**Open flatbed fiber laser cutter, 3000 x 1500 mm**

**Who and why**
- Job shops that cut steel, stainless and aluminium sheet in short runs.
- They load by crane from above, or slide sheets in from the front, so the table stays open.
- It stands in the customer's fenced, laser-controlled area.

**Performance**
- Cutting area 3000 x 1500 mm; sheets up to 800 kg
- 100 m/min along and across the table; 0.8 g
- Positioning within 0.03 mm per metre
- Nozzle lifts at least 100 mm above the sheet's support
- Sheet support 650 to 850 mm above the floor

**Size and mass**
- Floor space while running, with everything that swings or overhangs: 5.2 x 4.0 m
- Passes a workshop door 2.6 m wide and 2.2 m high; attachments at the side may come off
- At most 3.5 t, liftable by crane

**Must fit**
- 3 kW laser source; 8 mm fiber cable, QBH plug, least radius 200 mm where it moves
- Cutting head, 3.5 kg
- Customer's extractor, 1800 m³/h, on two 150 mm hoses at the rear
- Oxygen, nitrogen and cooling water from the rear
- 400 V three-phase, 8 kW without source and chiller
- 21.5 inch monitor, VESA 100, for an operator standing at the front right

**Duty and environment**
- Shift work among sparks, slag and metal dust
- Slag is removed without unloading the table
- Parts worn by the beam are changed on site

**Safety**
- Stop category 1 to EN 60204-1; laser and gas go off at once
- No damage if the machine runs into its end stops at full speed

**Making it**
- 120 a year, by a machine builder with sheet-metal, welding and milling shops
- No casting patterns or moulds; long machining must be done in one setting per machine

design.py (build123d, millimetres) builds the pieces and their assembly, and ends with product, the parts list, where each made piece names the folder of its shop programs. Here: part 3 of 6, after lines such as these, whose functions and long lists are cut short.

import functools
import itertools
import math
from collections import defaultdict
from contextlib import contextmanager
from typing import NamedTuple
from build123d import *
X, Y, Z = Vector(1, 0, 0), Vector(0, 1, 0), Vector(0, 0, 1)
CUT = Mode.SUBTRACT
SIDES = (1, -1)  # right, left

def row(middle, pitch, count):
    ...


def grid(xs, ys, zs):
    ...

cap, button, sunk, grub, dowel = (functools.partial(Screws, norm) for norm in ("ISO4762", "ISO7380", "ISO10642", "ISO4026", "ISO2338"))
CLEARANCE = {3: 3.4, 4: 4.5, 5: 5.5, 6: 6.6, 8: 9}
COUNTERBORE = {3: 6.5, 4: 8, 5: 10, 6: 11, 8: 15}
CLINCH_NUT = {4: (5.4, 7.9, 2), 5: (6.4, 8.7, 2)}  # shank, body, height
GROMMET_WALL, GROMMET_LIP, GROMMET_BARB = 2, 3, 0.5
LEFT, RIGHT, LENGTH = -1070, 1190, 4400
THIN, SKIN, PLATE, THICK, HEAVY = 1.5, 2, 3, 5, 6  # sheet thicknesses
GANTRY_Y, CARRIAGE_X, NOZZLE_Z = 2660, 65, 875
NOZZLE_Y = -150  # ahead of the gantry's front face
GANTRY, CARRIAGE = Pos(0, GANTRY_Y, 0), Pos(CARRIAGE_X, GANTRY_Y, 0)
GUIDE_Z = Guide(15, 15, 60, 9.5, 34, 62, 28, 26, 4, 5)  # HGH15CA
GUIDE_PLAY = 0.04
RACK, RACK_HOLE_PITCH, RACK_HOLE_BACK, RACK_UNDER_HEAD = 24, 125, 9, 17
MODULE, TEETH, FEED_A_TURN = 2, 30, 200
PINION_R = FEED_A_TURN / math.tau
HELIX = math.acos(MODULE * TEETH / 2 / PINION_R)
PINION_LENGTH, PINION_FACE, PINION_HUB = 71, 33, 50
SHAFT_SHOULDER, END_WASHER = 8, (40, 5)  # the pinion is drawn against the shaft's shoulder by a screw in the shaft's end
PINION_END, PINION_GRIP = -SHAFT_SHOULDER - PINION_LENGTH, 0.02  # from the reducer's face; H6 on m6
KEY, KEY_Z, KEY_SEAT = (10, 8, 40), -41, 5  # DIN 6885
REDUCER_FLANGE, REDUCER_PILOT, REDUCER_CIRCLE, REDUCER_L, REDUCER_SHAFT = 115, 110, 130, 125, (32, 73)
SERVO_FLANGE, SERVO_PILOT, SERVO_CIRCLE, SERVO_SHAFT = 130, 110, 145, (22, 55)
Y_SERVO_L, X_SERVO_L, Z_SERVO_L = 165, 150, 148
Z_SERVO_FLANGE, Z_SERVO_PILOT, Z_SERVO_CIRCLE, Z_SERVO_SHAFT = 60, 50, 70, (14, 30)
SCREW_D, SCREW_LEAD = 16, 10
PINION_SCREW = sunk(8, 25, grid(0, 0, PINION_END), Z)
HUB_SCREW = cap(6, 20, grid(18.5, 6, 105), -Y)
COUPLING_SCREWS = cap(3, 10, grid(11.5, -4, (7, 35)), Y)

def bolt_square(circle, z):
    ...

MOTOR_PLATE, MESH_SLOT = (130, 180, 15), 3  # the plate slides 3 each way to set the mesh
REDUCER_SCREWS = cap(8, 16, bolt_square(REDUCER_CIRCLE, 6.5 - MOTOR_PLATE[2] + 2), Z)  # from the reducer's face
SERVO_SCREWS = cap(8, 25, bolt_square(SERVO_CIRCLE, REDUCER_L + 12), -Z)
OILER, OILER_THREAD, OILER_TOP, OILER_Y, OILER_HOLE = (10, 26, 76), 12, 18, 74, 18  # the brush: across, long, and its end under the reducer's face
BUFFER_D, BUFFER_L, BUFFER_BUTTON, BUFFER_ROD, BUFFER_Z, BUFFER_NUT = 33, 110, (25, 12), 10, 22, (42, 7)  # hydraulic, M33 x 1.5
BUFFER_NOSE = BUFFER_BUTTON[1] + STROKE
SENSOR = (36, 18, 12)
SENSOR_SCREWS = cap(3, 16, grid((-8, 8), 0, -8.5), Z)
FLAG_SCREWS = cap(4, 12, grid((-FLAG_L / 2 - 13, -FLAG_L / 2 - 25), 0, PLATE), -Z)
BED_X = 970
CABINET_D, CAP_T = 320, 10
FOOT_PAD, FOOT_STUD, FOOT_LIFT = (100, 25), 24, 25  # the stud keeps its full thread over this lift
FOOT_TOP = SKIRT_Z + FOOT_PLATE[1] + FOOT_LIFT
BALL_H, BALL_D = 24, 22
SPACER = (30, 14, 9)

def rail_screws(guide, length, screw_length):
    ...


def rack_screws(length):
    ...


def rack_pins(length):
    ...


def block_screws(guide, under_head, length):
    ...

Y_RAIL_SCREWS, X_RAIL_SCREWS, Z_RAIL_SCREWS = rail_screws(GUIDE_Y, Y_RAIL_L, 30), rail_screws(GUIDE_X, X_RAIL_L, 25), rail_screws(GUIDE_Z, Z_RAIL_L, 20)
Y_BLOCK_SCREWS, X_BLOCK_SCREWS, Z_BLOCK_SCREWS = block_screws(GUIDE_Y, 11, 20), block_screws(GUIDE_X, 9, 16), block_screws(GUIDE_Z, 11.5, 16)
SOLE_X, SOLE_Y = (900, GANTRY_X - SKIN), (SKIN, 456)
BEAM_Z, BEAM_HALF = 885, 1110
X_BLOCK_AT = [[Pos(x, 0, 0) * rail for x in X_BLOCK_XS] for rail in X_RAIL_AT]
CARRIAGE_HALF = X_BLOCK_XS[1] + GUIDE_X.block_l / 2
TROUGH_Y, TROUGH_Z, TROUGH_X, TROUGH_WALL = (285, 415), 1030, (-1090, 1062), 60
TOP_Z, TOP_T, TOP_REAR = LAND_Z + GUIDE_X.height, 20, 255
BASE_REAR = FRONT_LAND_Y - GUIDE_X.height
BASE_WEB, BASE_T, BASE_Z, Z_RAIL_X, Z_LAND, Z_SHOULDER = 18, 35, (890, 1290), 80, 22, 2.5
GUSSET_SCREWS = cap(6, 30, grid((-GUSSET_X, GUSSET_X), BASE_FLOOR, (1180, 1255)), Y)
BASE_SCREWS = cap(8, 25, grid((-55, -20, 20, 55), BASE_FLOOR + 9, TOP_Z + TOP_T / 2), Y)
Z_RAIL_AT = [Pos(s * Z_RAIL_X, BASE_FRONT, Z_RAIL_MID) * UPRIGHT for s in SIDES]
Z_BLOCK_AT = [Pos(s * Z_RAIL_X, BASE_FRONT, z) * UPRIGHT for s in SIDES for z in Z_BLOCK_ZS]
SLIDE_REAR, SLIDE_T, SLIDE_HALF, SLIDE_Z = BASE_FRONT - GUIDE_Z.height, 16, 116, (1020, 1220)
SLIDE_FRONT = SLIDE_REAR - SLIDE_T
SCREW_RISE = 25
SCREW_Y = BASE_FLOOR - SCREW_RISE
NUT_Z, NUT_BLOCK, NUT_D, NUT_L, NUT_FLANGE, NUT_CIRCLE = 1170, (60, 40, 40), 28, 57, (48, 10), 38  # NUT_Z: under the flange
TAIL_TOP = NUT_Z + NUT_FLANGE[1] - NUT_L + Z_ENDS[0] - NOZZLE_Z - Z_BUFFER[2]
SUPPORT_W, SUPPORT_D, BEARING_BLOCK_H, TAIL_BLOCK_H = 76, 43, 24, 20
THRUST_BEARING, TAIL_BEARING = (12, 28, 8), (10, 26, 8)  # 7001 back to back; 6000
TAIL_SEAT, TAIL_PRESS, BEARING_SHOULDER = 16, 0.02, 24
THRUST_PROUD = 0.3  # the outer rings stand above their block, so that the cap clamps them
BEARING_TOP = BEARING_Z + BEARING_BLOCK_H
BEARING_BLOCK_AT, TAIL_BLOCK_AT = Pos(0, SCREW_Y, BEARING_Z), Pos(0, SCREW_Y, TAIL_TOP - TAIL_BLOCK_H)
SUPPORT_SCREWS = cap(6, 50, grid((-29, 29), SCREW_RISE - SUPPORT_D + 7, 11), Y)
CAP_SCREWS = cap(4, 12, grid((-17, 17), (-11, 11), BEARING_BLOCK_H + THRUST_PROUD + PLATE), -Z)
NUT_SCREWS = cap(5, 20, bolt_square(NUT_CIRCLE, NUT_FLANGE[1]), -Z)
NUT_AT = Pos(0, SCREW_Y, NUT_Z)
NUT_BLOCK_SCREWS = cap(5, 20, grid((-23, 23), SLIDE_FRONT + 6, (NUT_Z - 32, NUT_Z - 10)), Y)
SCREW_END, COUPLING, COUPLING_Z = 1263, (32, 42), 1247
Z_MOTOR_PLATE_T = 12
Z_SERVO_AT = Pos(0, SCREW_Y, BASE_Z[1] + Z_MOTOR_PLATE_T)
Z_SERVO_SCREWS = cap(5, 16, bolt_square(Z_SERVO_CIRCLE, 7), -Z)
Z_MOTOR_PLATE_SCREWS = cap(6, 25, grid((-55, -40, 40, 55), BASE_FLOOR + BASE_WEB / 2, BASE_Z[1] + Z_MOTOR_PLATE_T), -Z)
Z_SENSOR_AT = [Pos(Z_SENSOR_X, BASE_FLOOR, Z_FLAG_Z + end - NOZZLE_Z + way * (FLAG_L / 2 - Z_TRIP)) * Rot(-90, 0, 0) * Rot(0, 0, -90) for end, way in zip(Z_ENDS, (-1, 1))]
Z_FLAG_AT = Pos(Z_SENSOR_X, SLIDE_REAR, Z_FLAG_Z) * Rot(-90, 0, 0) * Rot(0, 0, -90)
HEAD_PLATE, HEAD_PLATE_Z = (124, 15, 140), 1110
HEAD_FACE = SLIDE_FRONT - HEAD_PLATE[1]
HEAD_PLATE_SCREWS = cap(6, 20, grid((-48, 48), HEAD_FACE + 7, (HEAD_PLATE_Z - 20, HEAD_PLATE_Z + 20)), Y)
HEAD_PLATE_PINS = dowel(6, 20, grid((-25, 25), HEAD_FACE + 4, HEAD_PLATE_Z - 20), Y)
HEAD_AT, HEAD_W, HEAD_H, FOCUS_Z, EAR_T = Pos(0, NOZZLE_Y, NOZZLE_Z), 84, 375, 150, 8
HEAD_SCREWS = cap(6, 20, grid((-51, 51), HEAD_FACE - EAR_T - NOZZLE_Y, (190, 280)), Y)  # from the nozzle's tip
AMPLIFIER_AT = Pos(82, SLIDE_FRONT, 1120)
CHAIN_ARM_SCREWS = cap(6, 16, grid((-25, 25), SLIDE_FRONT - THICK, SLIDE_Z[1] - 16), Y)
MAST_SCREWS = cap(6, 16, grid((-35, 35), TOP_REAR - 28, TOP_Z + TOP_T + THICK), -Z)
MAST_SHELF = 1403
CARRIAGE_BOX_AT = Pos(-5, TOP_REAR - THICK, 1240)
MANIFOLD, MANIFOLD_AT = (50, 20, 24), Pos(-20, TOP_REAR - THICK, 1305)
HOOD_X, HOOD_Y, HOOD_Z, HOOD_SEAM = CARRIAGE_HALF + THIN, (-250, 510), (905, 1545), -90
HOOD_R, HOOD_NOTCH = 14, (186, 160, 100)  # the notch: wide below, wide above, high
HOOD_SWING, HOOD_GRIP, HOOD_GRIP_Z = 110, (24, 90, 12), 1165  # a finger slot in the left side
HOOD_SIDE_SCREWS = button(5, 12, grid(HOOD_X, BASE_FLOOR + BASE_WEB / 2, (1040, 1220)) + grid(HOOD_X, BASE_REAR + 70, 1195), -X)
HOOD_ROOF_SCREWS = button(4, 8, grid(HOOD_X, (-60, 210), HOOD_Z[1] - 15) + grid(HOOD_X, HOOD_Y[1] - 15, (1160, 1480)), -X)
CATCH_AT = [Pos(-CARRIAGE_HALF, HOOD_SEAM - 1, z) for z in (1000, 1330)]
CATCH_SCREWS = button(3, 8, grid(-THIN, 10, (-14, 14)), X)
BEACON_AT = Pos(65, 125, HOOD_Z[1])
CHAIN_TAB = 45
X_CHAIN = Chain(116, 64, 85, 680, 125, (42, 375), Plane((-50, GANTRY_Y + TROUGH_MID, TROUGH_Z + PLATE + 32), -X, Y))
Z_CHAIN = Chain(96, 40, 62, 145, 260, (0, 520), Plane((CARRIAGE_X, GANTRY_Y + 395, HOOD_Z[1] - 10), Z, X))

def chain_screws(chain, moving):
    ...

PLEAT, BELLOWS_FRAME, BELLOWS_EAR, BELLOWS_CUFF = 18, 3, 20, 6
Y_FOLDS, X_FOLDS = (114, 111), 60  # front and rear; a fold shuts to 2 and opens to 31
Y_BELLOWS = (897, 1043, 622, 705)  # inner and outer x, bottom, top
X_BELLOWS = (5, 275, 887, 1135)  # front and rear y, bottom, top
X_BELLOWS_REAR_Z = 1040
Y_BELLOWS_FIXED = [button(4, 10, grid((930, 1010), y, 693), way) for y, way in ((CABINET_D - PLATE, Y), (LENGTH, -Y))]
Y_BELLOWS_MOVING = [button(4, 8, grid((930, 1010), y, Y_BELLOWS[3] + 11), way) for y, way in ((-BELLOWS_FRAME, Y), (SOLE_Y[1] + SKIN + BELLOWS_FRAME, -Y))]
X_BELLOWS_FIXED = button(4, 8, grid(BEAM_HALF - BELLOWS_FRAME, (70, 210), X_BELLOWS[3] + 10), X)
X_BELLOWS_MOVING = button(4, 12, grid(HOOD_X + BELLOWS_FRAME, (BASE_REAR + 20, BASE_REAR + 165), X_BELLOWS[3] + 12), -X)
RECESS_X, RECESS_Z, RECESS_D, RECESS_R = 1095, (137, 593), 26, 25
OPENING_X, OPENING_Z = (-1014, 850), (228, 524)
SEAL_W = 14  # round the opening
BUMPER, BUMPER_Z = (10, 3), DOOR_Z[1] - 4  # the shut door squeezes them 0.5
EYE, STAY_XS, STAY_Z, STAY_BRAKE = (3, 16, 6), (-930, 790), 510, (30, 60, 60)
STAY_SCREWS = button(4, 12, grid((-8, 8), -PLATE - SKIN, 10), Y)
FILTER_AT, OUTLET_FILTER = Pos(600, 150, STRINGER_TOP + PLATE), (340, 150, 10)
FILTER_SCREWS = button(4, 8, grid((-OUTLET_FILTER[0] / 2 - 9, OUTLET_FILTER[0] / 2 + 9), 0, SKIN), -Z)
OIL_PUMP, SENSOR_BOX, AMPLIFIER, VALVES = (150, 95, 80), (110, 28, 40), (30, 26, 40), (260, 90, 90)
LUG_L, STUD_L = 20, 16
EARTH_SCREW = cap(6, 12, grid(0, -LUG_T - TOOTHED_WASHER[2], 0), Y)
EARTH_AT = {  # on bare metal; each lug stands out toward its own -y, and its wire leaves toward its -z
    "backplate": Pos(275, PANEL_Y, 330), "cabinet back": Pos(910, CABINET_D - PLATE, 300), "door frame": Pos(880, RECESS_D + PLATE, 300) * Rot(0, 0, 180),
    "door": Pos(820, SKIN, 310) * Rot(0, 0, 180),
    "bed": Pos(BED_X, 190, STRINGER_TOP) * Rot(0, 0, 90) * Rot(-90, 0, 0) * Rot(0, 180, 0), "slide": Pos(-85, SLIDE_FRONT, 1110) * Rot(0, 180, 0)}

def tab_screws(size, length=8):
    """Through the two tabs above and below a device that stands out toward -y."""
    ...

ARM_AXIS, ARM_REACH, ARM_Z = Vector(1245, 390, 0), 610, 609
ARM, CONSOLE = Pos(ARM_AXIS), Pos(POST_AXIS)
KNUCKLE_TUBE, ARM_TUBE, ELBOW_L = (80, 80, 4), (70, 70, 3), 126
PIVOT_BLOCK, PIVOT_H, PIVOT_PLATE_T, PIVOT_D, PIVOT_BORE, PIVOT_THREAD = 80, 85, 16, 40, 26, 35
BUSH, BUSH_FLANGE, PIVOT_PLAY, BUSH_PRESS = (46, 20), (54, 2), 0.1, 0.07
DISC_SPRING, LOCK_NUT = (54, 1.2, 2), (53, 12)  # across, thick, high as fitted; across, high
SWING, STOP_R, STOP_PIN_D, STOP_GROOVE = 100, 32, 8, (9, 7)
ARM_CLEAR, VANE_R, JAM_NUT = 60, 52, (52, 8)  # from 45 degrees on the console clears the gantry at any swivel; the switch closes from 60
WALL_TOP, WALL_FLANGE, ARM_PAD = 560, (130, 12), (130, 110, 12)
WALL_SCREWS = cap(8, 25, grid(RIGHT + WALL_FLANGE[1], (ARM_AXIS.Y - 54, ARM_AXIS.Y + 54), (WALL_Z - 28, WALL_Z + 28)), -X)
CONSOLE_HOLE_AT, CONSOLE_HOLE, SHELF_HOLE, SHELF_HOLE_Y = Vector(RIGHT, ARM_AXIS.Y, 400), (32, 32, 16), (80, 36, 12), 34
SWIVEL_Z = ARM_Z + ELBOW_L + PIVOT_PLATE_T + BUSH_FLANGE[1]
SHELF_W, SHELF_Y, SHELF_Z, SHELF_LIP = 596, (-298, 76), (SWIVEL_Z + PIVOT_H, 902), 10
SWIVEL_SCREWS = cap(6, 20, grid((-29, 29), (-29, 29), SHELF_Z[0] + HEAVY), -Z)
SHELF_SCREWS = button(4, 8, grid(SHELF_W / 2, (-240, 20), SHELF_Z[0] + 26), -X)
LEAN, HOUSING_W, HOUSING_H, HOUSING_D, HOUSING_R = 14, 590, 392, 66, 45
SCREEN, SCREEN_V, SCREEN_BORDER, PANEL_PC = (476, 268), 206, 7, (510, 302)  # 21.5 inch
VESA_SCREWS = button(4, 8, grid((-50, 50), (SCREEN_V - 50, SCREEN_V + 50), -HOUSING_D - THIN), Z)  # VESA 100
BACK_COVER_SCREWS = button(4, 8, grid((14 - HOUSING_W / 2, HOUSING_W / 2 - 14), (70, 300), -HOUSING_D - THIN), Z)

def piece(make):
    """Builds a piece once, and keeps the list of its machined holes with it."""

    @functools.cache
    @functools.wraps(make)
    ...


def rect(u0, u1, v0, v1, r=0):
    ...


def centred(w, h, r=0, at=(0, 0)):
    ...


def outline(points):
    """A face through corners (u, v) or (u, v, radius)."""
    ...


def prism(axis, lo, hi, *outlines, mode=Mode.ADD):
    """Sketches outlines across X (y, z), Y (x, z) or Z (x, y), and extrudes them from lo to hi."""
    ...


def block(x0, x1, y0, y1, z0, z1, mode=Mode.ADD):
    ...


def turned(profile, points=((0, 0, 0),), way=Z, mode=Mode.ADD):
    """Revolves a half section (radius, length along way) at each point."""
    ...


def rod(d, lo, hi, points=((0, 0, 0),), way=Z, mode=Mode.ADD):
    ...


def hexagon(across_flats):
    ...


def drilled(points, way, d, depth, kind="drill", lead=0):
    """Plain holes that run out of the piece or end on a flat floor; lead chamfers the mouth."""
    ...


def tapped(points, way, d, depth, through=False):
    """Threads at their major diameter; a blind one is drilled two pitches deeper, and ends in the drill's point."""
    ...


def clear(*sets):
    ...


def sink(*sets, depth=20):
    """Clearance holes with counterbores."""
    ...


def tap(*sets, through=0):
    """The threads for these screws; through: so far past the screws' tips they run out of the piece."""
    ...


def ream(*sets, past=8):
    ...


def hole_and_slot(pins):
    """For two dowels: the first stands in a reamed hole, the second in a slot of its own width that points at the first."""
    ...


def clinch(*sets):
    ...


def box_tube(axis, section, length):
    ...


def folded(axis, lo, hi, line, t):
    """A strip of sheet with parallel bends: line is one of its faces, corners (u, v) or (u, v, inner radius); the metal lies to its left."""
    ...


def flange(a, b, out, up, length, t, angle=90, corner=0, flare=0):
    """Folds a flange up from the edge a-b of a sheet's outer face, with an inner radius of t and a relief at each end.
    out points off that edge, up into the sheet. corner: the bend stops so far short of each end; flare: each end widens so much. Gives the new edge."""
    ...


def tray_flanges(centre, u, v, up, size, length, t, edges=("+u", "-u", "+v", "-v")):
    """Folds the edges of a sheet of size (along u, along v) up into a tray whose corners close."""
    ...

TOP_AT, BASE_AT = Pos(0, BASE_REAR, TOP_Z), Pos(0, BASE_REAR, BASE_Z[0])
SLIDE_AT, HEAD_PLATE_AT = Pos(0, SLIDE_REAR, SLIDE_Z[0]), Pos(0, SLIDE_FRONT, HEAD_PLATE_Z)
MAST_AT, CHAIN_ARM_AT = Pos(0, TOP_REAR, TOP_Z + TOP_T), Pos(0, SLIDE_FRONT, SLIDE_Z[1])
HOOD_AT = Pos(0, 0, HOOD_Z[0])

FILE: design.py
@piece
def make_z_base():
    """The carriage's front plate: a web with two raised lands, each with a shoulder for its Z rail."""
    h = BASE_Z[1] - BASE_Z[0]
    with BuildPart() as p:
        prism(Y, -BASE_WEB, 0, rect(-CARRIAGE_HALF, CARRIAGE_HALF, 0, h))
        prism(Y, -BASE_T, -BASE_WEB, *(rect(s * Z_RAIL_X - Z_LAND / 2, s * Z_RAIL_X + Z_LAND / 2, 0, h) for s in SIDES))
        prism(Y, -BASE_T - Z_SHOULDER, -BASE_T, *(rect(s * (Z_RAIL_X - Z_LAND / 2), s * (Z_RAIL_X - GUIDE_Z.rail_w / 2), 0, h) for s in SIDES))
        sink(*(s.seen_from(BASE_AT) for s in (BASE_SCREWS, *(X_BLOCK_SCREWS.at(b) for b in X_BLOCK_AT[1]))), depth=9)
        clear(GUSSET_SCREWS.seen_from(BASE_AT))
        tap(*(SUPPORT_SCREWS.at(at).seen_from(BASE_AT) for at in (BEARING_BLOCK_AT, TAIL_BLOCK_AT)), through=6)
        blind = [*(Z_RAIL_SCREWS.at(at) for at in Z_RAIL_AT), *(SENSOR_SCREWS.at(at) for at in Z_SENSOR_AT), Z_MOTOR_PLATE_SCREWS, *(HOOD_SIDE_SCREWS.on_side(s) for s in SIDES)]
        tap(*(s.seen_from(BASE_AT) for s in blind))
    return p.part


def screw_support(h):
    prism(Z, 0, h, rect(-SUPPORT_W / 2, SUPPORT_W / 2, SCREW_RISE - SUPPORT_D, SCREW_RISE, 2))
    sink(SUPPORT_SCREWS, depth=7)


@piece
def make_bearing_block():
    with BuildPart() as p:
        screw_support(BEARING_BLOCK_H)
        drilled(grid(0, 0, BEARING_BLOCK_H), -Z, BEARING_SHOULDER, BEARING_BLOCK_H)
        drilled(grid(0, 0, BEARING_BLOCK_H), -Z, THRUST_BEARING[1], 2 * THRUST_BEARING[2] - THRUST_PROUD, "bore", lead=0.5)  # H7
        tap(CAP_SCREWS)
    return p.part


@piece
def make_bearing_cap():
    with BuildPart() as p:
        prism(Z, 0, PLATE, centred(46, 35, 4))
        drilled(grid(0, 0, PLATE), -Z, BEARING_SHOULDER, PLATE)
        clear(CAP_SCREWS.seen_from(Pos(0, 0, BEARING_BLOCK_H + THRUST_PROUD)))
    return p.part


@piece
def make_tail_block():
    with BuildPart() as p:
        screw_support(TAIL_BLOCK_H)
        drilled(grid(0, 0, 0), Z, BEARING_SHOULDER, TAIL_BLOCK_H)
        drilled(grid(0, 0, 0), Z, TAIL_BEARING[1] - TAIL_PRESS, TAIL_SEAT, "bore", lead=0.5)  # N7
    return p.part


@piece
def make_nut_block():
    with BuildPart() as p:
        prism(Z, -NUT_BLOCK[2], 0, centred(*NUT_BLOCK[:2], 2))
        drilled([(0, 0, 0)], -Z, NUT_D, NUT_BLOCK[2], "bore", lead=0.5)
        tap(NUT_SCREWS, NUT_BLOCK_SCREWS.seen_from(NUT_AT))
    return p.part


@piece
def make_z_motor_plate():
    rear, front = BASE_REAR - SCREW_Y, -Z_SERVO_FLANGE / 2 - 3
    with BuildPart() as p:
        prism(Z, -Z_MOTOR_PLATE_T, 0, [(-65, rear, 3), (-65, rear - BASE_WEB, 3), (-34, front, 5), (34, front, 5), (65, rear - BASE_WEB, 3), (65, rear, 3)])
        drilled([(0, 0, 0)], -Z, Z_SERVO_PILOT, Z_MOTOR_PLATE_T, "bore", lead=0.5)
        clear(Z_MOTOR_PLATE_SCREWS.seen_from(Z_SERVO_AT))
        tap(Z_SERVO_SCREWS, through=4)
    return p.part


@piece
def make_z_slide():
    with BuildPart() as p:
        prism(Y, -SLIDE_T, 0, rect(-SLIDE_HALF, SLIDE_HALF, 0, SLIDE_Z[1] - SLIDE_Z[0], 6))
        sink(*(s.seen_from(SLIDE_AT) for s in (NUT_BLOCK_SCREWS, *(Z_BLOCK_SCREWS.at(b) for b in Z_BLOCK_AT))))
        tap(*(s.seen_from(SLIDE_AT) for s in (HEAD_PLATE_SCREWS, CHAIN_ARM_SCREWS, EARTH_SCREW.at(EARTH_AT["slide"]), FLAG_SCREWS.at(Z_FLAG_AT), tab_screws(AMPLIFIER, 12).at(AMPLIFIER_AT))), through=10)
        ream(HEAD_PLATE_PINS.seen_from(SLIDE_AT))
    return p.part


@piece
def make_head_plate():
    """One dowel places it in a reamed hole, the other clocks it in a slot, so that any plate fits any slide."""
    with BuildPart() as p:
        prism(Y, -HEAD_PLATE[1], 0, centred(HEAD_PLATE[0], HEAD_PLATE[2], 6))
        sink(HEAD_PLATE_SCREWS.seen_from(HEAD_PLATE_AT))
        hole_and_slot(HEAD_PLATE_PINS.seen_from(HEAD_PLATE_AT))
        tap(HEAD_SCREWS.at(HEAD_AT).seen_from(HEAD_PLATE_AT), through=4)
    return p.part


@piece
def make_chain_arm():
    """Carries the Z chain's moving end above the head."""
    tab = Z_CHAIN.frame.origin.Y - Z_CHAIN.end[1] + Z_CHAIN.h / 2 - GANTRY_Y - SLIDE_FRONT + THICK
    with BuildPart() as p:
        folded(X, -Z_CHAIN.w / 2, Z_CHAIN.w / 2, [(0, -32), (0, 160), (tab, 160), (tab, 295)], THICK)
        clear(CHAIN_ARM_SCREWS.seen_from(CHAIN_ARM_AT))
        tap(chain_screws(Z_CHAIN, True).seen_from(CARRIAGE * CHAIN_ARM_AT), through=1)
    return p.part


@piece
def make_mast():
    """Takes the X chain's moving end on its shelf, and the Z chain's fixed end on its upstand."""
    shelf, rear, foot = MAST_SHELF - TOP_Z - TOP_T, Z_CHAIN.frame.origin.Y + Z_CHAIN.h / 2 - GANTRY_Y - TOP_REAR + THICK, 50
    with BuildPart() as p:
        folded(X, 2 - CARRIAGE_HALF, foot, [(-40, 0), (0, 0), (0, shelf), (rear, shelf), (rear, shelf + 110)], THICK)
        prism(Y, -40, 1, [(-CARRIAGE_HALF, 0), (-foot, 0), (-foot, 40), (-CARRIAGE_HALF, 200)], mode=CUT)
        block(-CARRIAGE_HALF, -foot, rear - 2 * THICK - 1, rear, shelf, shelf + 110, CUT)
        clear(MAST_SCREWS.seen_from(MAST_AT))
        tap(*(s.seen_from(CARRIAGE * MAST_AT) for s in (chain_screws(X_CHAIN, True), chain_screws(Z_CHAIN, False))), through=1)
        tap(*(tab_screws(size).at(at).seen_from(MAST_AT) for size, at in ((SENSOR_BOX, CARRIAGE_BOX_AT), (MANIFOLD, MANIFOLD_AT))), through=1)
    return p.part


def hood_side(side):
    h, arch = HOOD_Z[1] - HOOD_Z[0], X_BELLOWS[3] - PLEAT - HOOD_Z[0]
    prism(X, *sorted((side * CARRIAGE_HALF, side * HOOD_X)), [(HOOD_SEAM + 1, 0), (X_BELLOWS[0] + PLEAT, 0, 3), (X_BELLOWS[0] + PLEAT, arch, 5), (HOOD_Y[1], arch, 3), (HOOD_Y[1], h, 3), (HOOD_SEAM + 1, h)])
    clear(*(s.on_side(side).seen_from(HOOD_AT) for s in (HOOD_SIDE_SCREWS, HOOD_ROOF_SCREWS, X_BELLOWS_MOVING)))


@piece
def make_right_hood_side():
    with BuildPart() as p:
        hood_side(1)
    return p.part


@piece
def make_left_hood_side():
    with BuildPart() as p:
        hood_side(-1)
        prism(X, -HOOD_X, 0, rect(*TROUGH_Y, MAST_SHELF - HOOD_Z[0] - 5, MAST_SHELF - HOOD_Z[0] + 75, 5), mode=CUT)  # the X chain comes in here
        clear(*(CATCH_SCREWS.at(at).seen_from(HOOD_AT) for at in CATCH_AT))
    return p.part


@piece
def make_hood_roof():
    """Roof and rear wall in one."""
    h, half, (front, rear), low = HOOD_Z[1] - HOOD_Z[0], CARRIAGE_HALF, HOOD_Y, X_BELLOWS[3] - PLEAT - HOOD_Z[0]
    legs = [Z_CHAIN.frame.origin.Y - GANTRY_Y - v for v in (0, Z_CHAIN.end[1])]
    with BuildPart() as p:
        prism(Z, h - THIN, h, [(-half, front, HOOD_R), (half, front, HOOD_R), (half, rear), (-half, rear)])
        flange((2 - half, rear, h), (half - 2, rear, h), Y, -Z, h - low, THIN, corner=2)
        block(-half, half, rear - THIN, rear, low, h - 30)
        for s in SIDES:
            flange((s * half, HOOD_SEAM + 8, h), (s * half, rear - 30, h), s * X, -Z, 26, THIN)
            flange((s * half, rear, low), (s * half, rear, h - 34), s * X, -Y, 26, THIN)
            clinch(HOOD_ROOF_SCREWS.on_side(s).seen_from(HOOD_AT))
        prism(Z, h - THIN, h, *(centred(Z_CHAIN.w + 14, Z_CHAIN.h + 20, 6, (0, y)) for y in legs), mode=CUT)
        drilled([BEACON_AT.position - Z * HOOD_Z[0]], -Z, 13, THIN)
    return p.part


@piece
def make_hood_door():
    h, rear, (low, high, rise) = HOOD_Z[1] - HOOD_Z[0] - THIN - 2, HOOD_SEAM - 1, HOOD_NOTCH
    with BuildPart() as p:
        folded(Z, 0, h, [(18 - HOOD_X, rear), (-HOOD_X, rear), (-HOOD_X, HOOD_Y[0], HOOD_R - THIN), (HOOD_X, HOOD_Y[0], HOOD_R - THIN), (HOOD_X, rear)], THIN)
        prism(Y, HOOD_Y[0], HOOD_Y[0] + THIN, [(-low / 2, 0), (low / 2, 0), (high / 2, rise, 12), (-high / 2, rise, 12)], mode=CUT)
        prism(X, -HOOD_X, THIN - HOOD_X, centred(*HOOD_GRIP, (rear - 45, HOOD_GRIP_Z - HOOD_Z[0])), mode=CUT)
    return p.part


# ================================================================ swing arm and console
STOP_GROOVE_END = math.degrees(2 * math.asin((STOP_GROOVE[0] - STOP_PIN_D) / 4 / STOP_R))


def pivot_seat(first):
    """The bore for two bushes, and in the face at z = 0 the grooves in which two stop pins swing from the angle first."""
    drilled([(0, 0, 0)], -Z, BUSH[0], PIVOT_H, "bore", lead=0.5)  # H7
    drilled([(0, 0, -PIVOT_H)], Z, BUSH[0], 1, "mouth", lead=0.5)
    with BuildSketch(mode=Mode.PRIVATE) as groove:
        for start in (first, first + 180):
            SlotArc(Edge.make_circle(STOP_R, start_angle=start + STOP_GROOVE_END, end_angle=start + SWING - STOP_GROOVE_END), STOP_GROOVE[0])
    extrude(groove.sketch, STOP_GROOVE[1], dir=-Z, mode=CUT)


WALL_AT, SWIVEL_AT = Pos(0, 0, WALL_TOP), Pos(0, 0, SWIVEL_Z) * Rot(0, 180, 0)
ARM_SWITCH_AT = WALL_AT * Pos(RIGHT - ARM_AXIS.X + 2 + SENSOR[1] / 2, 0, -PIVOT_H) * Rot(0, 0, 90)


@piece
def make_wall_joint():
    half, wall, (w, t) = PIVOT_BLOCK / 2, RIGHT - ARM_AXIS.X, WALL_FLANGE
    with BuildPart() as p:
        side = [(wall, w / 2, 0), (wall + t, w / 2, 3), (wall + t, half, 9), (half, half, 16)]
        prism(Z, -PIVOT_H, 0, side + [(u, -v, r) for u, v, r in reversed(side)])
        pivot_seat(90 - SWING)
        clear(WALL_SCREWS.seen_from(ARM * WALL_AT))
        tap(SENSOR_SCREWS.at(ARM_SWITCH_AT).seen_from(WALL_AT))
    return p.part


@piece
def make_swivel_block():
    with BuildPart() as p:
        prism(Z, -PIVOT_H, 0, centred(PIVOT_BLOCK, PIVOT_BLOCK, 12))
        pivot_seat(90 - SWING / 2)
        tap(SWIVEL_SCREWS.seen_from(SWIVEL_AT))
    return p.part


@piece
def make_bush():
    bore, r, (flange_r, t) = PIVOT_D / 2, (BUSH[0] + BUSH_PRESS) / 2, (BUSH_FLANGE[0] / 2, BUSH_FLANGE[1])
    with BuildPart() as p:
        turned([(bore, t - 0.5), (bore + 0.5, t), (flange_r, t), (flange_r, 0), (r, 0), (r, 1 - BUSH[1]), (r - 0.5, -BUSH[1]), (bore, -BUSH[1])])
    return p.part


PIN_L, PIN_SPIGOT, PIN_THREAD_L = PIVOT_H + 2 * BUSH_FLANGE[1] - 1, 36, 28


@piece
def make_pivot_pin():
    """Hollow, for the console's cables; z = 0 is the shoulder on the pivot plate."""
    r, thread, end = (PIVOT_D - PIVOT_PLAY) / 2, PIVOT_THREAD / 2, PIN_L + PIN_THREAD_L
    with BuildPart() as p:
        turned([(PIVOT_BORE / 2, -PIVOT_PLATE_T), (PIN_SPIGOT / 2, -PIVOT_PLATE_T), (PIN_SPIGOT / 2, 0), (r, 0), (r, PIN_L - 1), (r - 1, PIN_L),
                (thread - 1.2, PIN_L), (thread - 1.2, PIN_L + 3), (thread, PIN_L + 3), (thread, end - 1), (thread - 1, end), (PIVOT_BORE / 2, end)])
    return p.part


STOP_PIN = dowel(STOP_PIN_D, 24, grid(0, (STOP_R, -STOP_R), -PIVOT_PLATE_T), Z)  # 250 N at the console give 2.4 kN and 320 MPa in each


@piece
def make_pivot_plate():
    with BuildPart() as p:
        prism(Z, -PIVOT_PLATE_T, 0, centred(*KNUCKLE_TUBE[:2], 2 * KNUCKLE_TUBE[2]))
        drilled([(0, 0, 0)], -Z, PIN_SPIGOT + 0.4, PIVOT_PLATE_T)
        drilled(STOP_PIN.heads, Z, STOP_PIN_D, PIVOT_PLATE_T)  # H12, for the spring pins
    return p.part


@piece
def make_arm_vane():
    """Its lobe lies under the arm switch while the console is swung clear of the gantry."""
    with BuildPart() as p:
        with BuildSketch() as lobe:
            add(outline([(0, 0), *(tuple(Vector(-2 * VANE_R, 0).rotate(Axis.Z, a))[:2] for a in (ARM_CLEAR, SWING + 10))]))
            Circle(VANE_R, mode=Mode.INTERSECT)
            Circle(JAM_NUT[0] / 2)
        extrude(lobe.sketch, PLATE)
        drilled([(0, 0, 0)], Z, PIVOT_THREAD + 0.3, PLATE)
    return p.part


KNUCKLE_Z = (WALL_TOP + BUSH_FLANGE[1] + PIVOT_PLATE_T, ARM_Z + KNUCKLE_TUBE[1] / 2)
ARM_TUBE_Y = (KNUCKLE_TUBE[0] / 2, ARM_REACH - ELBOW_L + 30)


@piece
def make_knuckle():
    with BuildPart() as p:
        box_tube(Z, KNUCKLE_TUBE, KNUCKLE_Z[1] - KNUCKLE_Z[0])
        drilled(grid(0, KNUCKLE_TUBE[0] / 2, ARM_Z - sum(KNUCKLE_Z) / 2), -Y, 25, 2 * KNUCKLE_TUBE[2])
    return p.part


@piece
def make_knuckle_cap():
    with BuildPart() as p:
        prism(Z, 0, PLATE, centred(*KNUCKLE_TUBE[:2], 2 * KNUCKLE_TUBE[2]))
    return p.part


@piece
def make_arm_tube():
    with BuildPart() as p:
        box_tube(Y, ARM_TUBE, ARM_TUBE_Y[1] - ARM_TUBE_Y[0])
    return p.part


@piece
def make_elbow_half():
    """Runs along -y from a mitre through the origin."""
    reach = KNUCKLE_TUBE[0]
    with BuildPart() as p:
        box_tube(Y, KNUCKLE_TUBE, 2 * ELBOW_L)
        prism(X, -reach, reach, [(-reach, reach), (reach, -reach), (ELBOW_L, -reach), (ELBOW_L, reach)], mode=CUT)
    return p.part


SHELF_AT = Pos(0, 0, SHELF_Z[0])
SHELF_SIZE, SHELF_MID = (SHELF_W, SHELF_Y[1] - SHELF_Y[0]), sum(SHELF_Y) / 2


@piece
def make_shelf_base():
    half, (front, rear) = SHELF_W / 2 - SKIN, SHELF_Y
    with BuildPart() as p:
        folded(Y, front + 4, rear - 4, [(-half, 40), (-half, 0), (half, 0), (half, 40)], HEAVY)
        drilled([(0, 0, 0)], Z, DISC_SPRING[0] + 10, HEAVY)
        clear(SWIVEL_SCREWS.seen_from(SHELF_AT))
        tap(*(SHELF_SCREWS.on_side(s).seen_from(SHELF_AT) for s in SIDES), through=1)
    return p.part


@piece
def make_shelf():
    h = SHELF_Z[1] - SHELF_Z[0]
    with BuildPart() as p:
        prism(Z, h - SKIN, h, centred(*SHELF_SIZE, 0, (0, SHELF_MID)))
        tray_flanges((0, SHELF_MID, h), X, Y, -Z, SHELF_SIZE, h, SKIN, ("+u", "-u", "+v"))
        prism(Z, h - SKIN, h, centred(*SHELF_HOLE, (0, SHELF_HOLE_Y)), mode=CUT)  # cables to the screen
        clear(*(SHELF_SCREWS.on_side(s).seen_from(SHELF_AT) for s in SIDES))
    return p.part


@piece
def make_shelf_front():
    """It stands proud of the shelf, and keeps the keyboard from sliding off."""
    with BuildPart() as p:
        prism(Y, SHELF_Y[0] - SKIN, SHELF_Y[0], rect(-SHELF_W / 2, SHELF_W / 2, 0, SHELF_Z[1] - SHELF_Z[0] + SHELF_LIP, SKIN))
    return p.part


def housing_outline(depth):
    """The screen housing's outline; at this depth behind its face it meets the shelf."""
    low = depth * math.tan(math.radians(LEAN))
    return [(-HOUSING_W / 2, low), (HOUSING_W / 2, low), (HOUSING_W / 2, HOUSING_H, HOUSING_R), (-HOUSING_W / 2, HOUSING_H, HOUSING_R)]


@piece
def make_bezel():
    with BuildPart() as p:
        prism(Z, -THIN, 0, outline(housing_outline(THIN)) - outline(centred(*(size + 2 * SCREEN_BORDER for size in SCREEN), 2, (0, SCREEN_V))))
    return p.part


@piece
def make_housing_rim():
    half, rise = HOUSING_W / 2, math.tan(math.radians(LEAN))
    with BuildPart() as p:
        folded(Z, -HOUSING_D, -THIN, [(half, 0), (half, HOUSING_H, HOUSING_R - THIN), (-half, HOUSING_H, HOUSING_R - THIN), (-half, 0)], THIN)
        prism(X, -half, half, [(0, 0), (HOUSING_D * rise, -HOUSING_D), (0, -HOUSING_D)], mode=CUT)
        for s in SIDES:
            flange((s * half, 45, -HOUSING_D), (s * half, HOUSING_H - HOUSING_R - 15, -HOUSING_D), -Z, -s * X, 24, THIN)
        clinch(BACK_COVER_SCREWS)
    return p.part


@piece
def make_housing_back():
    with BuildPart() as p:
        prism(Z, -HOUSING_D - THIN, -HOUSING_D, housing_outline(HOUSING_D + THIN + 2))
        prism(Z, -HOUSING_D - THIN, -HOUSING_D, *(centred(5, 50, 2.5, (x, HOUSING_H - 60)) for x in row(0, 14, 15)), mode=CUT)  # vents
        clear(VESA_SCREWS, BACK_COVER_SCREWS)
    return p.part


# ================================================================ bought parts, to their catalogue sizes
@piece
def make_screw(norm, d, length):
    """The head bears on z = 0, and the shank points down."""
    r, tip = d / 2, min(0.12 * d, 0.6)
    shank = [(0, -length), (r - tip, -length), (r, tip - length)]
    with BuildPart() as p:
        if norm == "ISO4762":
            head, key, top = {3: (5.5, 2.5, 3), 4: (7, 3, 4), 5: (8.5, 4, 5), 6: (10, 5, 6), 8: (13, 6, 8)}[d]
            turned([*shank, (r, 0), (head / 2, 0), (head / 2, 0.9 * top), (head / 2 - 0.1 * top, top), (0, top)])
        elif norm == "ISO7380":
            head, key, top = {3: (5.7, 2, 1.65), 4: (7.6, 2.5, 2.2), 5: (9.5, 3, 2.75)}[d]
            turned([*shank, (r, 0), (head / 2, 0), (head / 2, 0.15 * top), (0.4 * head, 0.6 * top), (0.2 * head, top), (0, top)])
        elif norm == "ISO10642":
            key, top = 5, 0
            turned([*shank, (r, -0.62 * d), (1.12 * d, 0), (0, 0)])
        else:
            key, top = r, 0
            turned([*shank, (r, 0), (0, 0)])
        prism(Z, top - 0.55 * (top or d), top, hexagon(key), mode=CUT)
    return p.part


@piece
def make_dowel(d, length):
    with BuildPart() as p:
        turned([(0, 0), (0.4 * d, 0), (d / 2, 0.1 * d), (d / 2, length - 0.1 * d), (0.4 * d, length), (0, length)])
    return p.part


@piece
def make_spring_pin(d, length):
    """ISO 8752, as its hole squeezes it; free, it is 0.5 to 0.8 thicker than the hole."""
    r, bore = d / 2 + 0.02, d / 2 - 1.5
    with BuildPart() as p:
        turned([(bore, 0), (r - 0.5, 0), (r, 1.5), (r, length - 1.5), (r - 0.5, length), (bore, length)])
        block(-0.5, 0.5, 0, d, 0, length, CUT)
    return p.part


@piece
def make_nut(d, across_flats, height):
    with BuildPart() as p:
        prism(Z, 0, height, hexagon(across_flats))
        rod(d, 0, height, mode=CUT)
    return p.part


@piece
def make_clinch_nut(d):
    shank, body, h = CLINCH_NUT[d]
    with BuildPart() as p:
        turned([(d / 2, -0.9), (shank / 2, -0.9), (shank / 2, 0), (body / 2, 0), (body / 2, h), (d / 2, h)])
    return p.part


@piece
def make_ring(outer, bore, height):
    with BuildPart() as p:
        turned(rect(bore / 2, outer / 2, 0, height))
    return p.part


@piece
def make_disc_spring():
    """Pressed to its fitted height, on its two bearing flats."""
    (outer, t, h), bore = DISC_SPRING, PIVOT_THREAD / 2 + 0.2
    with BuildPart() as p:
        turned([(bore, h - t), (outer / 2 - 2, 0), (outer / 2, 0), (outer / 2, t), (bore + 2, h), (bore, h)])
    return p.part


@piece
def make_stud():
    r = EARTH_SCREW.d / 2
    with BuildPart() as p:
        turned([(0, 0), (r, 0), (r, STUD_L - 0.6), (r - 0.6, STUD_L), (0, STUD_L)])
    return p.part


@piece
def make_grommet(hole, t):
    """Lines a hole in the sheet under z = 0, and snaps in behind it."""
    w, length, r = hole
    grown = lambda by: outline(centred(w + 2 * by, length + 2 * by, r + by))
    with BuildPart() as p:
        for by, low, high in ((GROMMET_LIP, 0, GROMMET_WALL), (-0.1, -t, 0), (GROMMET_BARB, -t - 1, -t), (-0.8, -t - 3, -t - 1)):
            prism(Z, low, high, grown(by) - grown(-GROMMET_WALL))
    return p.part


@piece
def make_bumper():
    with BuildPart() as p:
        turned([(0, 0), (BUMPER[0] / 2, 0), (BUMPER[0] / 2 - 0.8, -BUMPER[1]), (0, -BUMPER[1])])
    return p.part


@piece
def make_stay_eye():
    t, size, hole = EYE
    with BuildPart() as p:
        prism(X, -t / 2, t / 2, [(0, -size / 2), (size, -size / 2, 6), (size, size / 2, 6), (0, size / 2)])
        prism(Y, 0, SKIN, centred(size + 8, size, 3))
        rod(hole, -t, t, grid(0, size / 2, 0), X, CUT)
    return p.part


@piece
def make_stay_brake():
    """A reel that pays out its rope against a brake, and winds it up by a spring."""
    with BuildPart() as p:
        w, d, h = STAY_BRAKE
        prism(X, -w / 2, w / 2, [(0, -h / 2), (d, -h / 2, 25), (d, h / 2, 25), (0, h / 2)])
        tapped([Vector(head.X, 0, head.Z) for head in STAY_SCREWS.heads], Y, 4, 9)
    return p.part


@piece
def make_door_seal():
    """As the shut door presses it."""
    with BuildPart() as p:
        grown = lambda by: outline(rect(OPENING_X[0] - by, OPENING_X[1] + by, OPENING_Z[0] - by, OPENING_Z[1] + by, 15 + by))
        prism(Y, SKIN - 0.3, RECESS_D - SKIN, grown(SEAL_W) - grown(0.5))
    return p.part


@piece
def make_outlet_filter():
    with BuildPart() as p:
        w, d, h = OUTLET_FILTER
        prism(Z, 0, SKIN, centred(w + 36, d, 4))
        prism(Z, 0, h, centred(w, d, 4))
        prism(Z, h - 3, h, *(centred(w / 4 - 10, d - 20, 4, (x, 0)) for x in row(0, w / 4 - 2, 4)), mode=CUT)
        clear(FILTER_SCREWS)
    return p.part


@piece
def make_slotted_nut(outer, d, height):
    with BuildPart() as p:
        turned([(d / 2, 0), (outer / 2 - 2, 0), (outer / 2, 2), (outer / 2, height), (d / 2, height)])
        with PolarLocations(outer / 2, 4):
            Box(4, outer / 8, 2 * height, mode=CUT)
    return p.part


@piece
def make_foot():
    with BuildPart() as p:
        prism(Z, 0, FOOT_PAD[1], centred(FOOT_PAD[0], FOOT_PAD[0], 8))
        prism(Z, FOOT_PAD[1], FOOT_PAD[1] + 11, hexagon(30))
        rod(FOOT_STUD, FOOT_PAD[1], FOOT_TOP)
    return p.part


@piece
def make_ball_transfer():
    r = SPACER[0] / 2
    with BuildPart() as p:
        turned([(0, -25), (4, -25), (4, 0), (r, 0), (r, 12), (r - 4, 17), (0, 17)])
        with Locations((0, 0, BALL_H - BALL_D / 2)):
            Sphere(BALL_D / 2)
    return p.part


def rail_section(guide, play=0):
    w, h, waist = guide.rail_w / 2 + play, guide.rail_h + play, guide.rail_w / 10
    half = [(w, 0), (w, 0.35 * guide.rail_h + play), (w - waist, 0.45 * guide.rail_h + play), (w - waist, 0.6 * guide.rail_h - play), (w, 0.7 * guide.rail_h - play), (w, h - 1), (w - 1, h)]
    return half + [(-u, v) for u, v in reversed(half)]


@piece
def make_rail(guide, length):
    with BuildPart() as p:
        prism(X, -length / 2, length / 2, rail_section(guide))
        screws = rail_screws(guide, length, guide.rail_h)
        clear(screws)
        rod(COUNTERBORE[guide.screw] - 0.5, 0, guide.rail_h, screws.heads, mode=CUT)
    return p.part


@piece
def make_guide_block(guide):
    w, length, h, low = guide.block_w / 2, guide.block_l / 2, guide.height, guide.height / 7
    with BuildPart() as p:
        block(-0.72 * length, 0.72 * length, -w, w, low, h)
        prism(X, -length, length, rect(0.5 - w, w - 0.5, low, h - 1, 2))  # end caps with their wipers
        prism(X, -length, length, rail_section(guide, GUIDE_PLAY), mode=CUT)
        tapped(block_screws(guide, 0, 0).heads, -Z, guide.screw, guide.thread)
    return p.part

TOOTH_STEP, TOOTH_THINNING, KEY_FLOOR = FEED_A_TURN / TEETH, 0.15, REDUCER_SHAFT[0] / 2 - KEY_SEAT


@piece
def make_rack(length):
    """Helical teeth toward +y; the pitch line is y = 0."""
    slant, flank, count = RACK * math.tan(HELIX), math.tan(math.radians(20)) / math.cos(HELIX), int(length / 2 / TOOTH_STEP) + 3
    half = lambda y: TOOTH_STEP / 4 - TOOTH_THINNING - y * flank
    root = -1.25 * MODULE
    teeth = [(k * TOOTH_STEP - slant / 2 + u, y) for k in range(count, -count - 1, -1) for u, y in ((half(root), root), (half(MODULE), MODULE), (-half(MODULE), MODULE), (-half(root), root))]
    with BuildPart() as p:
        extrude(Face(Wire.make_polygon([*teeth, (teeth[-1][0], MODULE - RACK), (teeth[0][0], MODULE - RACK)])), math.hypot(slant, RACK), dir=Vector(slant, 0, RACK).normalized())
        block(-length / 2, length / 2, -RACK, RACK, 0, RACK, Mode.INTERSECT)
        sink(rack_screws(length))
        ream(rack_pins(length))
    return p.part


@piece
def make_pinion():
    """A gap faces -y at the lower face; the keyway lies toward +x."""
    flanks = ((PINION_R - 1.25 * MODULE, 1.8), (PINION_R - 0.5, 1.55), (PINION_R + MODULE, 0.55))  # radius, half thickness
    tooth = [(r, -t / r) for r, t in flanks] + [(r, t / r) for r, t in reversed(flanks)]
    section = Wire.make_polygon([(r * math.sin(a), -r * math.cos(a)) for k in range(TEETH) for r, da in tooth for a in [(k + 0.5) * math.tau / TEETH + da]])
    with BuildPart() as p:
        add(Solid.extrude_linear_with_rotation(Face(section), Vector(), Z * PINION_FACE, math.degrees(PINION_FACE * math.tan(HELIX) / PINION_R)))
        rod(PINION_HUB, PINION_FACE, PINION_LENGTH)
        drilled(grid(0, 0, PINION_LENGTH), -Z, REDUCER_SHAFT[0] - PINION_GRIP, PINION_LENGTH, lead=0.5)
        rod(END_WASHER[0] + 0.4, 0, END_WASHER[1], mode=CUT)
        block(0, KEY_FLOOR + KEY[1] + 0.3, -KEY[0] / 2, KEY[0] / 2, 0, PINION_LENGTH, CUT)
    return p.part


@piece
def make_end_washer():
    (d, t), screw = END_WASHER, PINION_SCREW.d
    with BuildPart() as p:
        turned([(1.12 * screw, 0), (d / 2, 0), (d / 2, t), (CLEARANCE[screw] / 2, t), (CLEARANCE[screw] / 2, 1.12 * screw - CLEARANCE[screw] / 2)])
    return p.part


@piece
def make_oiler():
    """A stem with a tube fitting on top and a brush below, which wipes the rack's teeth."""
    (d, length, end), r = OILER, OILER_THREAD / 2
    with BuildPart() as p:
        turned([(0, -end), (d / 2, -end), (d / 2, length - end), (3, length - end), (3, -MOTOR_PLATE[2] + 2), (r, -MOTOR_PLATE[2] + 2), (r, 0), (4, 0), (4, OILER_TOP), (0, OILER_TOP)])
        prism(Z, 0, 6, hexagon(14))
    return p.part


def key(mode=Mode.ADD):
    prism(X, KEY_FLOOR, KEY_FLOOR + KEY[1], centred(KEY[0], KEY[2], KEY[0] / 2, (0, KEY_Z)), mode=mode)


@piece
def make_key():
    with BuildPart() as p:
        key()
    return p.part


def slit_hub(screws, low, high, part_at):
    """Slits a hub along +x and half across, for the screws that draw it shut."""
    block(0, 40, -0.5, 0.5, low, high, CUT)
    block(0, 40, -40, 40, part_at - 0.5, part_at + 0.5, CUT)
    for head in screws.heads:
        if low < head.Z < high:
            sink(screws._replace(heads=[head], length=abs(head.Y)))
            tapped([Vector(head.X, 0, head.Z) + screws.way * 0.5], screws.way, screws.d, screws.length, True)


REDUCER_STAGE = 62  # where input and output meet


@piece
def make_reducer():
    with BuildPart() as p:
        prism(Z, 0, 16, centred(REDUCER_FLANGE, REDUCER_FLANGE, 10))
        turned([(0, -6), (REDUCER_PILOT / 2 - 0.5, -6), (REDUCER_PILOT / 2 - 0.02, -5.5), (REDUCER_PILOT / 2 - 0.02, 0), (53, 0), (53, 85), (0, 85)])
        prism(Z, 85, REDUCER_L, centred(SERVO_FLANGE, SERVO_FLANGE, 10))
        turned([(0, -6), (20.05, -6), (20.05, 30), (41, 30), (41, REDUCER_STAGE + 2), (20.05, REDUCER_STAGE + 2), (20.05, 90), (29, 90), (29, REDUCER_L - 6), (SERVO_PILOT / 2 + 0.02, REDUCER_L - 6), (SERVO_PILOT / 2 + 0.02, REDUCER_L), (0, REDUCER_L)], mode=CUT)
        drilled(HUB_SCREW.heads, Y, 12, SERVO_FLANGE)  # reaches the hub's screw
        tapped([Vector(h.X, h.Y, 0) for h in REDUCER_SCREWS.heads], Z, 8, 16, True)
        tapped([h - Z * 12 for h in SERVO_SCREWS.heads], -Z, 8, 18)
    return p.part


@piece
def make_reducer_output():
    """Planet carrier and output shaft."""
    r = REDUCER_SHAFT[0] / 2
    with BuildPart() as p:
        turned([(0, -REDUCER_SHAFT[1]), (r - 1, -REDUCER_SHAFT[1]), (r, 1 - REDUCER_SHAFT[1]), (r, -SHAFT_SHOULDER), (20, -SHAFT_SHOULDER), (20, 30.1), (40, 30.1), (40, REDUCER_STAGE), (8.5, REDUCER_STAGE), (8.5, 40), (0, 40)])
        key(CUT)
        tapped(grid(0, 0, -REDUCER_SHAFT[1]), Z, PINION_SCREW.d, 22)
    return p.part


@piece
def make_reducer_input():
    """Sun pinion with the clamping hub for the motor's shaft."""
    r, floor = SERVO_SHAFT[0] / 2, REDUCER_L - SERVO_SHAFT[1] - 1
    with BuildPart() as p:
        turned([(0, 41), (8, 41), (8, REDUCER_STAGE + 1), (20, REDUCER_STAGE + 1), (20, 96), (27, 96), (27, 114), (r, 114), (r, floor), (0, floor)])
        slit_hub(HUB_SCREW, 96, 114, 95.5)
    return p.part


def servo_plugs(size, length):
    """The mouths of the power and the encoder plug, which point along +x."""
    return [Vector(size * 0.72, 0, z) for z in (length - 75, length - 22)]


@piece
def make_servo(size, pilot, circle, shaft, length):
    """Flange on z = 0; stator, brake if any, and encoder lie in the case."""
    flange_t, screw, half, cut = (12, 8, size / 2, size / 4) if size > 100 else (7, 5, size / 2, size / 4.2)
    with BuildPart() as p:
        prism(Z, 0, flange_t, centred(size, size, size / 12))
        rod(pilot - 0.04, -size / 30, 0)
        corner = [(half, cut - half), (half, half - cut), (half - cut, half - cut, 2), (half - cut, half)]
        prism(Z, flange_t, length, [(*tuple(Vector(*c[:2]).rotate(Axis.Z, a))[:2], *c[2:]) for a in range(0, 360, 90) for c in corner[1:] + [(cut - half, half)] if c != (cut - half, half)])
        for mouth, d in zip(servo_plugs(size, length), (size / 4.5, size / 5.5)):
            rod(d, -size * 0.25, 0, [mouth], X)
        turned([(0, -size), (shaft[0] / 2 + 0.05, -size), (shaft[0] / 2 + 0.05, 20), (size * 0.28, 20), (size * 0.28, length - 50), (shaft[0] / 2 + 0.05, length - 50), (shaft[0] / 2 + 0.05, length - 15), (0, length - 15)], mode=CUT)
        drilled(bolt_square(circle, flange_t), -Z, CLEARANCE[screw], flange_t)
    return p.part


@piece
def make_rotor(size, pilot, circle, shaft, length):
    r, core = shaft[0] / 2, size * 0.28 - 0.5
    with BuildPart() as p:
        turned([(0, -shaft[1]), (r - 0.5, -shaft[1]), (r, 0.5 - shaft[1]), (r, 20.1), (core, 20.1), (core, length - 50.1), (r, length - 50.1), (r, length - 16), (0, length - 16)])
    return p.part


Y_SERVO, X_SERVO = ((SERVO_FLANGE, SERVO_PILOT, SERVO_CIRCLE, SERVO_SHAFT, length) for length in (Y_SERVO_L, X_SERVO_L))
Z_SERVO = (Z_SERVO_FLANGE, Z_SERVO_PILOT, Z_SERVO_CIRCLE, Z_SERVO_SHAFT, Z_SERVO_L)
TAIL_Z, THRUST_Z = TAIL_TOP - TAIL_BLOCK_H + TAIL_SEAT - TAIL_BEARING[2], BEARING_TOP + THRUST_PROUD - 2 * THRUST_BEARING[2]


@piece
def make_ball_screw():
    """Bought with its ends machined; z = 0 is the shoulder under the thrust bearings."""
    tail, r, end = TAIL_Z - THRUST_Z, SCREW_D / 2, SCREW_END - THRUST_Z
    journal = (TAIL_BEARING[0] + 0.01) / 2  # m5
    with BuildPart() as p:
        turned([(0, tail - 2), (4.5, tail - 2), (journal, tail - 1.5), (journal, tail + 8), (7, tail + 8), (r, tail + 9), (r, 0), (6, 0), (6, 30), (5, 30), (5, end - 0.5), (4.5, end), (0, end)])
    return p.part


@piece
def make_ball_nut():
    with BuildPart() as p:
        rod(NUT_FLANGE[0], 0, NUT_FLANGE[1])
        block(-NUT_FLANGE[0], NUT_FLANGE[0], -19.5, 19.5, 0, NUT_FLANGE[1], Mode.INTERSECT)
        rod(NUT_D - 0.04, NUT_FLANGE[1] - NUT_L, 0)
        rod(SCREW_D + 0.1, -NUT_L, NUT_L, mode=CUT)
        clear(NUT_SCREWS)
    return p.part


@piece
def make_bearing_ring(sizes, inner):
    bore, outside, width = sizes
    split = bore / 2 + (outside - bore) * 0.16
    with BuildPart() as p:
        turned(rect(bore / 2, split, 0, width) if inner else [(split + 2, 0), (outside / 2, 0), (outside / 2, width), (split + 2, width), (split + 2, width - 0.3), (split + 0.05, width - 0.3), (split + 0.05, 0.3), (split + 2, 0.3)])
    return p.part


@piece
def make_coupling():
    (d, length), low, high = COUPLING, 5, Z_SERVO_SHAFT[0] / 2
    with BuildPart() as p:
        turned([(low, 0), (d / 2, 0), (d / 2, 15), (d / 2 - 2, 15), (d / 2 - 2, length - 15), (d / 2, length - 15), (d / 2, length), (high, length), (high, length / 2), (low, length / 2)])
        slit_hub(COUPLING_SCREWS, 0, 14, 14.5)
        slit_hub(COUPLING_SCREWS, length - 14, length, length - 14.5)
    return p.part


@piece
def make_buffer():
    (d, t), end = BUFFER_BUTTON, BUFFER_NOSE + BUFFER_L
    with BuildPart() as p:
        turned([(0, 0), (d / 2, 0, 2), (d / 2, t), (BUFFER_ROD / 2, t), (BUFFER_ROD / 2, BUFFER_NOSE), (BUFFER_D / 2, BUFFER_NOSE), (BUFFER_D / 2, end), (0, end)], grid(0, 0, BUFFER_Z), -X)
    return p.part


@piece
def make_limit_switch():
    """Hangs under z = 0, senses downward; its lead leaves along +x."""
    with BuildPart() as p:
        prism(Z, -SENSOR[2], 0, centred(*SENSOR[:2], 2))
        sink(SENSOR_SCREWS)
    return p.part


def chain_pivots(chain):
    """The pivots along the centre line, evenly spaced, with the way that it runs at each."""
    centre, end = Vector(chain.run, chain.radius), Vector(*chain.end)
    span = end - centre
    free = math.sqrt(max(span.length**2 - chain.radius**2, 0))
    wrap = math.atan2(span.Y, span.X) % math.tau - math.atan2(free, chain.radius) + math.pi / 2
    total = chain.run + chain.radius * wrap + free
    count, pivots = round(total / chain.pitch), []
    for s in (total * k / count for k in range(count + 1)):
        a = min(max(s - chain.run, 0) / chain.radius, wrap)
        way = Vector(math.cos(a), math.sin(a))
        pivots.append((centre + way.cross(Z) * chain.radius + way * (s - chain.run - chain.radius * a), way))
    return pivots


@piece
def make_chain(chain):
    """Inner and outer side links in turn, lids on both faces, pivot caps, and a bracket at each end."""
    pivots, r, half, side = [p for p, _ in chain_pivots(chain)], chain.h / 2, chain.w / 2, 8
    links = [Pos((a + b) / 2) * Rot(0, 0, math.degrees(math.atan2((b - a).Y, (b - a).X))) for a, b in zip(pivots, pivots[1:])]
    pitch = (pivots[1] - pivots[0]).length
    with BuildPart() as p:
        for s in SIDES:
            prism(Z, *sorted((s * (half - side), s * (half - 4))), *(at * outline(centred(pitch + chain.h - 4, chain.h - 1, r - 2)) for at in links[::2]))
            prism(Z, *sorted((s * (half - 5), s * (half - 1.5))), *(at * outline(centred(pitch + chain.h - 6, chain.h - 0.5, r - 3)) for at in links[1::2]))
        lids = [at * outline(rect(-pitch * share, pitch * share, v * (r - 7), v * (r - 1.5))) for at in links for v, share in ((1, 0.36), (-1, 0.48))]
        prism(Z, 4.5 - half, half - 4.5, *lids)
        for end in (pivots[0], pivots[-1]):
            prism(Z, -half, half, rect(end.X - r - CHAIN_TAB, end.X - r + 4, end.Y - r, end.Y - r + PLATE))
            for s in SIDES:
                prism(Z, *sorted((s * (half - 4.5), s * half)), [(end.X - r, end.Y - r), (end.X + r / 2, end.Y - r + 6), (end.X + r / 2, end.Y + r / 2), (end.X - r, end.Y + r / 2)])
        for s in SIDES:
            rod(chain.h * 0.4, half - 6, half + 0.5, pivots, s * Z)
        clear(*(chain_screws(chain, moving).seen_from(chain.frame.location) for moving in (False, True)))
    return p.part


def bellows(section, length, folds):
    """Pleated fabric along y between two end frames; section(inset) gives the hood's line at a depth under its crests."""
    first = BELLOWS_FRAME + BELLOWS_CUFF
    creases = [(first + k * (length / 2 - first) / folds, k % 2 * (PLEAT - 2)) for k in range(2 * folds + 1)]
    wall = lambda y, inset: Wire.make_polygon([(u, y, v) for u, v in section(inset) + section(inset + 2)[::-1]])
    add(Solid.make_loft([wall(*crease) for crease in [(BELLOWS_FRAME, 0), *creases, (length - BELLOWS_FRAME, 0)]], ruled=True), clean=False)
    for y in (0, length - BELLOWS_FRAME):
        prism(Y, y, y + BELLOWS_FRAME, section(0) + section(PLEAT)[::-1])


Y_BELLOWS_SPANS = ((CABINET_D, GANTRY_Y), (GANTRY_Y + SOLE_Y[1] + SKIN, LENGTH - SKIN))
X_BELLOWS_SPANS = {1: (CARRIAGE_X + HOOD_X, BEAM_HALF), -1: (-BEAM_HALF, CARRIAGE_X - HOOD_X)}
Y_BELLOWS_AT = {s: [Pos(s * BED_X, span[0], Y_BELLOWS[2]) for span in Y_BELLOWS_SPANS] for s in SIDES}
X_BELLOWS_AT = {s: Pos(X_BELLOWS_SPANS[s][1], 0, X_BELLOWS[2]) * Rot(0, 0, 90) for s in SIDES}


@piece
def make_y_bellows(rear):
    half, h, at = (Y_BELLOWS[1] - Y_BELLOWS[0]) / 2, Y_BELLOWS[3] - Y_BELLOWS[2], Y_BELLOWS_AT[1][rear]
    length = Y_BELLOWS_SPANS[rear][1] - Y_BELLOWS_SPANS[rear][0]
    ear = 0 if rear else length - BELLOWS_FRAME
    with BuildPart() as p:
        bellows(lambda d: [(d - half, 0), (d - half, h - d), (half - d, h - d), (half - d, 0)], length, Y_FOLDS[rear])
        prism(Y, ear, ear + BELLOWS_FRAME, rect(-half, half, h, h + BELLOWS_EAR))
        clear(Y_BELLOWS_MOVING[rear].at(GANTRY).seen_from(at))
        frame = length - BELLOWS_FRAME - ear  # its slots drop over the screws
        prism(Y, frame, frame + BELLOWS_FRAME, *(centred(CLEARANCE[4], 16, CLEARANCE[4] / 2, (s.X, s.Z - 5.75)) for s in Y_BELLOWS_FIXED[rear].seen_from(at).heads), mode=CUT)
    return p.part


@piece
def make_x_bellows(side):
    (front, rear, low, top), at = X_BELLOWS, X_BELLOWS_AT[side]
    length, h = X_BELLOWS_SPANS[side][1] - X_BELLOWS_SPANS[side][0], top - low
    with BuildPart() as p:
        bellows(lambda d: [(front + d, 0), (front + d, h - d), (rear - d, h - d), (rear - d, X_BELLOWS_REAR_Z - low)], length, X_FOLDS)
        for y in (0, length - BELLOWS_FRAME):
            prism(Y, y, y + BELLOWS_FRAME, rect(front, rear, h, h + BELLOWS_EAR - 1))
        moving, fixed, hood = (s.on_side(side) for s in (X_BELLOWS_MOVING, X_BELLOWS_FIXED, HOOD_SIDE_SCREWS))
        clear(moving.at(Pos(CARRIAGE_X, 0, 0)).seen_from(at), fixed.seen_from(at))
        hood = hood.at(Pos(CARRIAGE_X, 0, 0)).seen_from(at)
        rod(11, 0, BELLOWS_FRAME, hood.heads[:1], -hood.way, CUT)
    return p.part


HEAD_TOP, HEAD_BACK = 335, HEAD_FACE - NOZZLE_Y
HEAD_PORTS = {"water in": Vector(-30, 45, HEAD_TOP + 22), "water out": Vector(-30, -28, HEAD_TOP + 22), "gas": Vector(0, 48, HEAD_TOP + 22), "control": Vector(30, 45, HEAD_TOP + 22)}
HEAD_SOCKET = Vector(HEAD_W / 2 + 10, 0, 70)
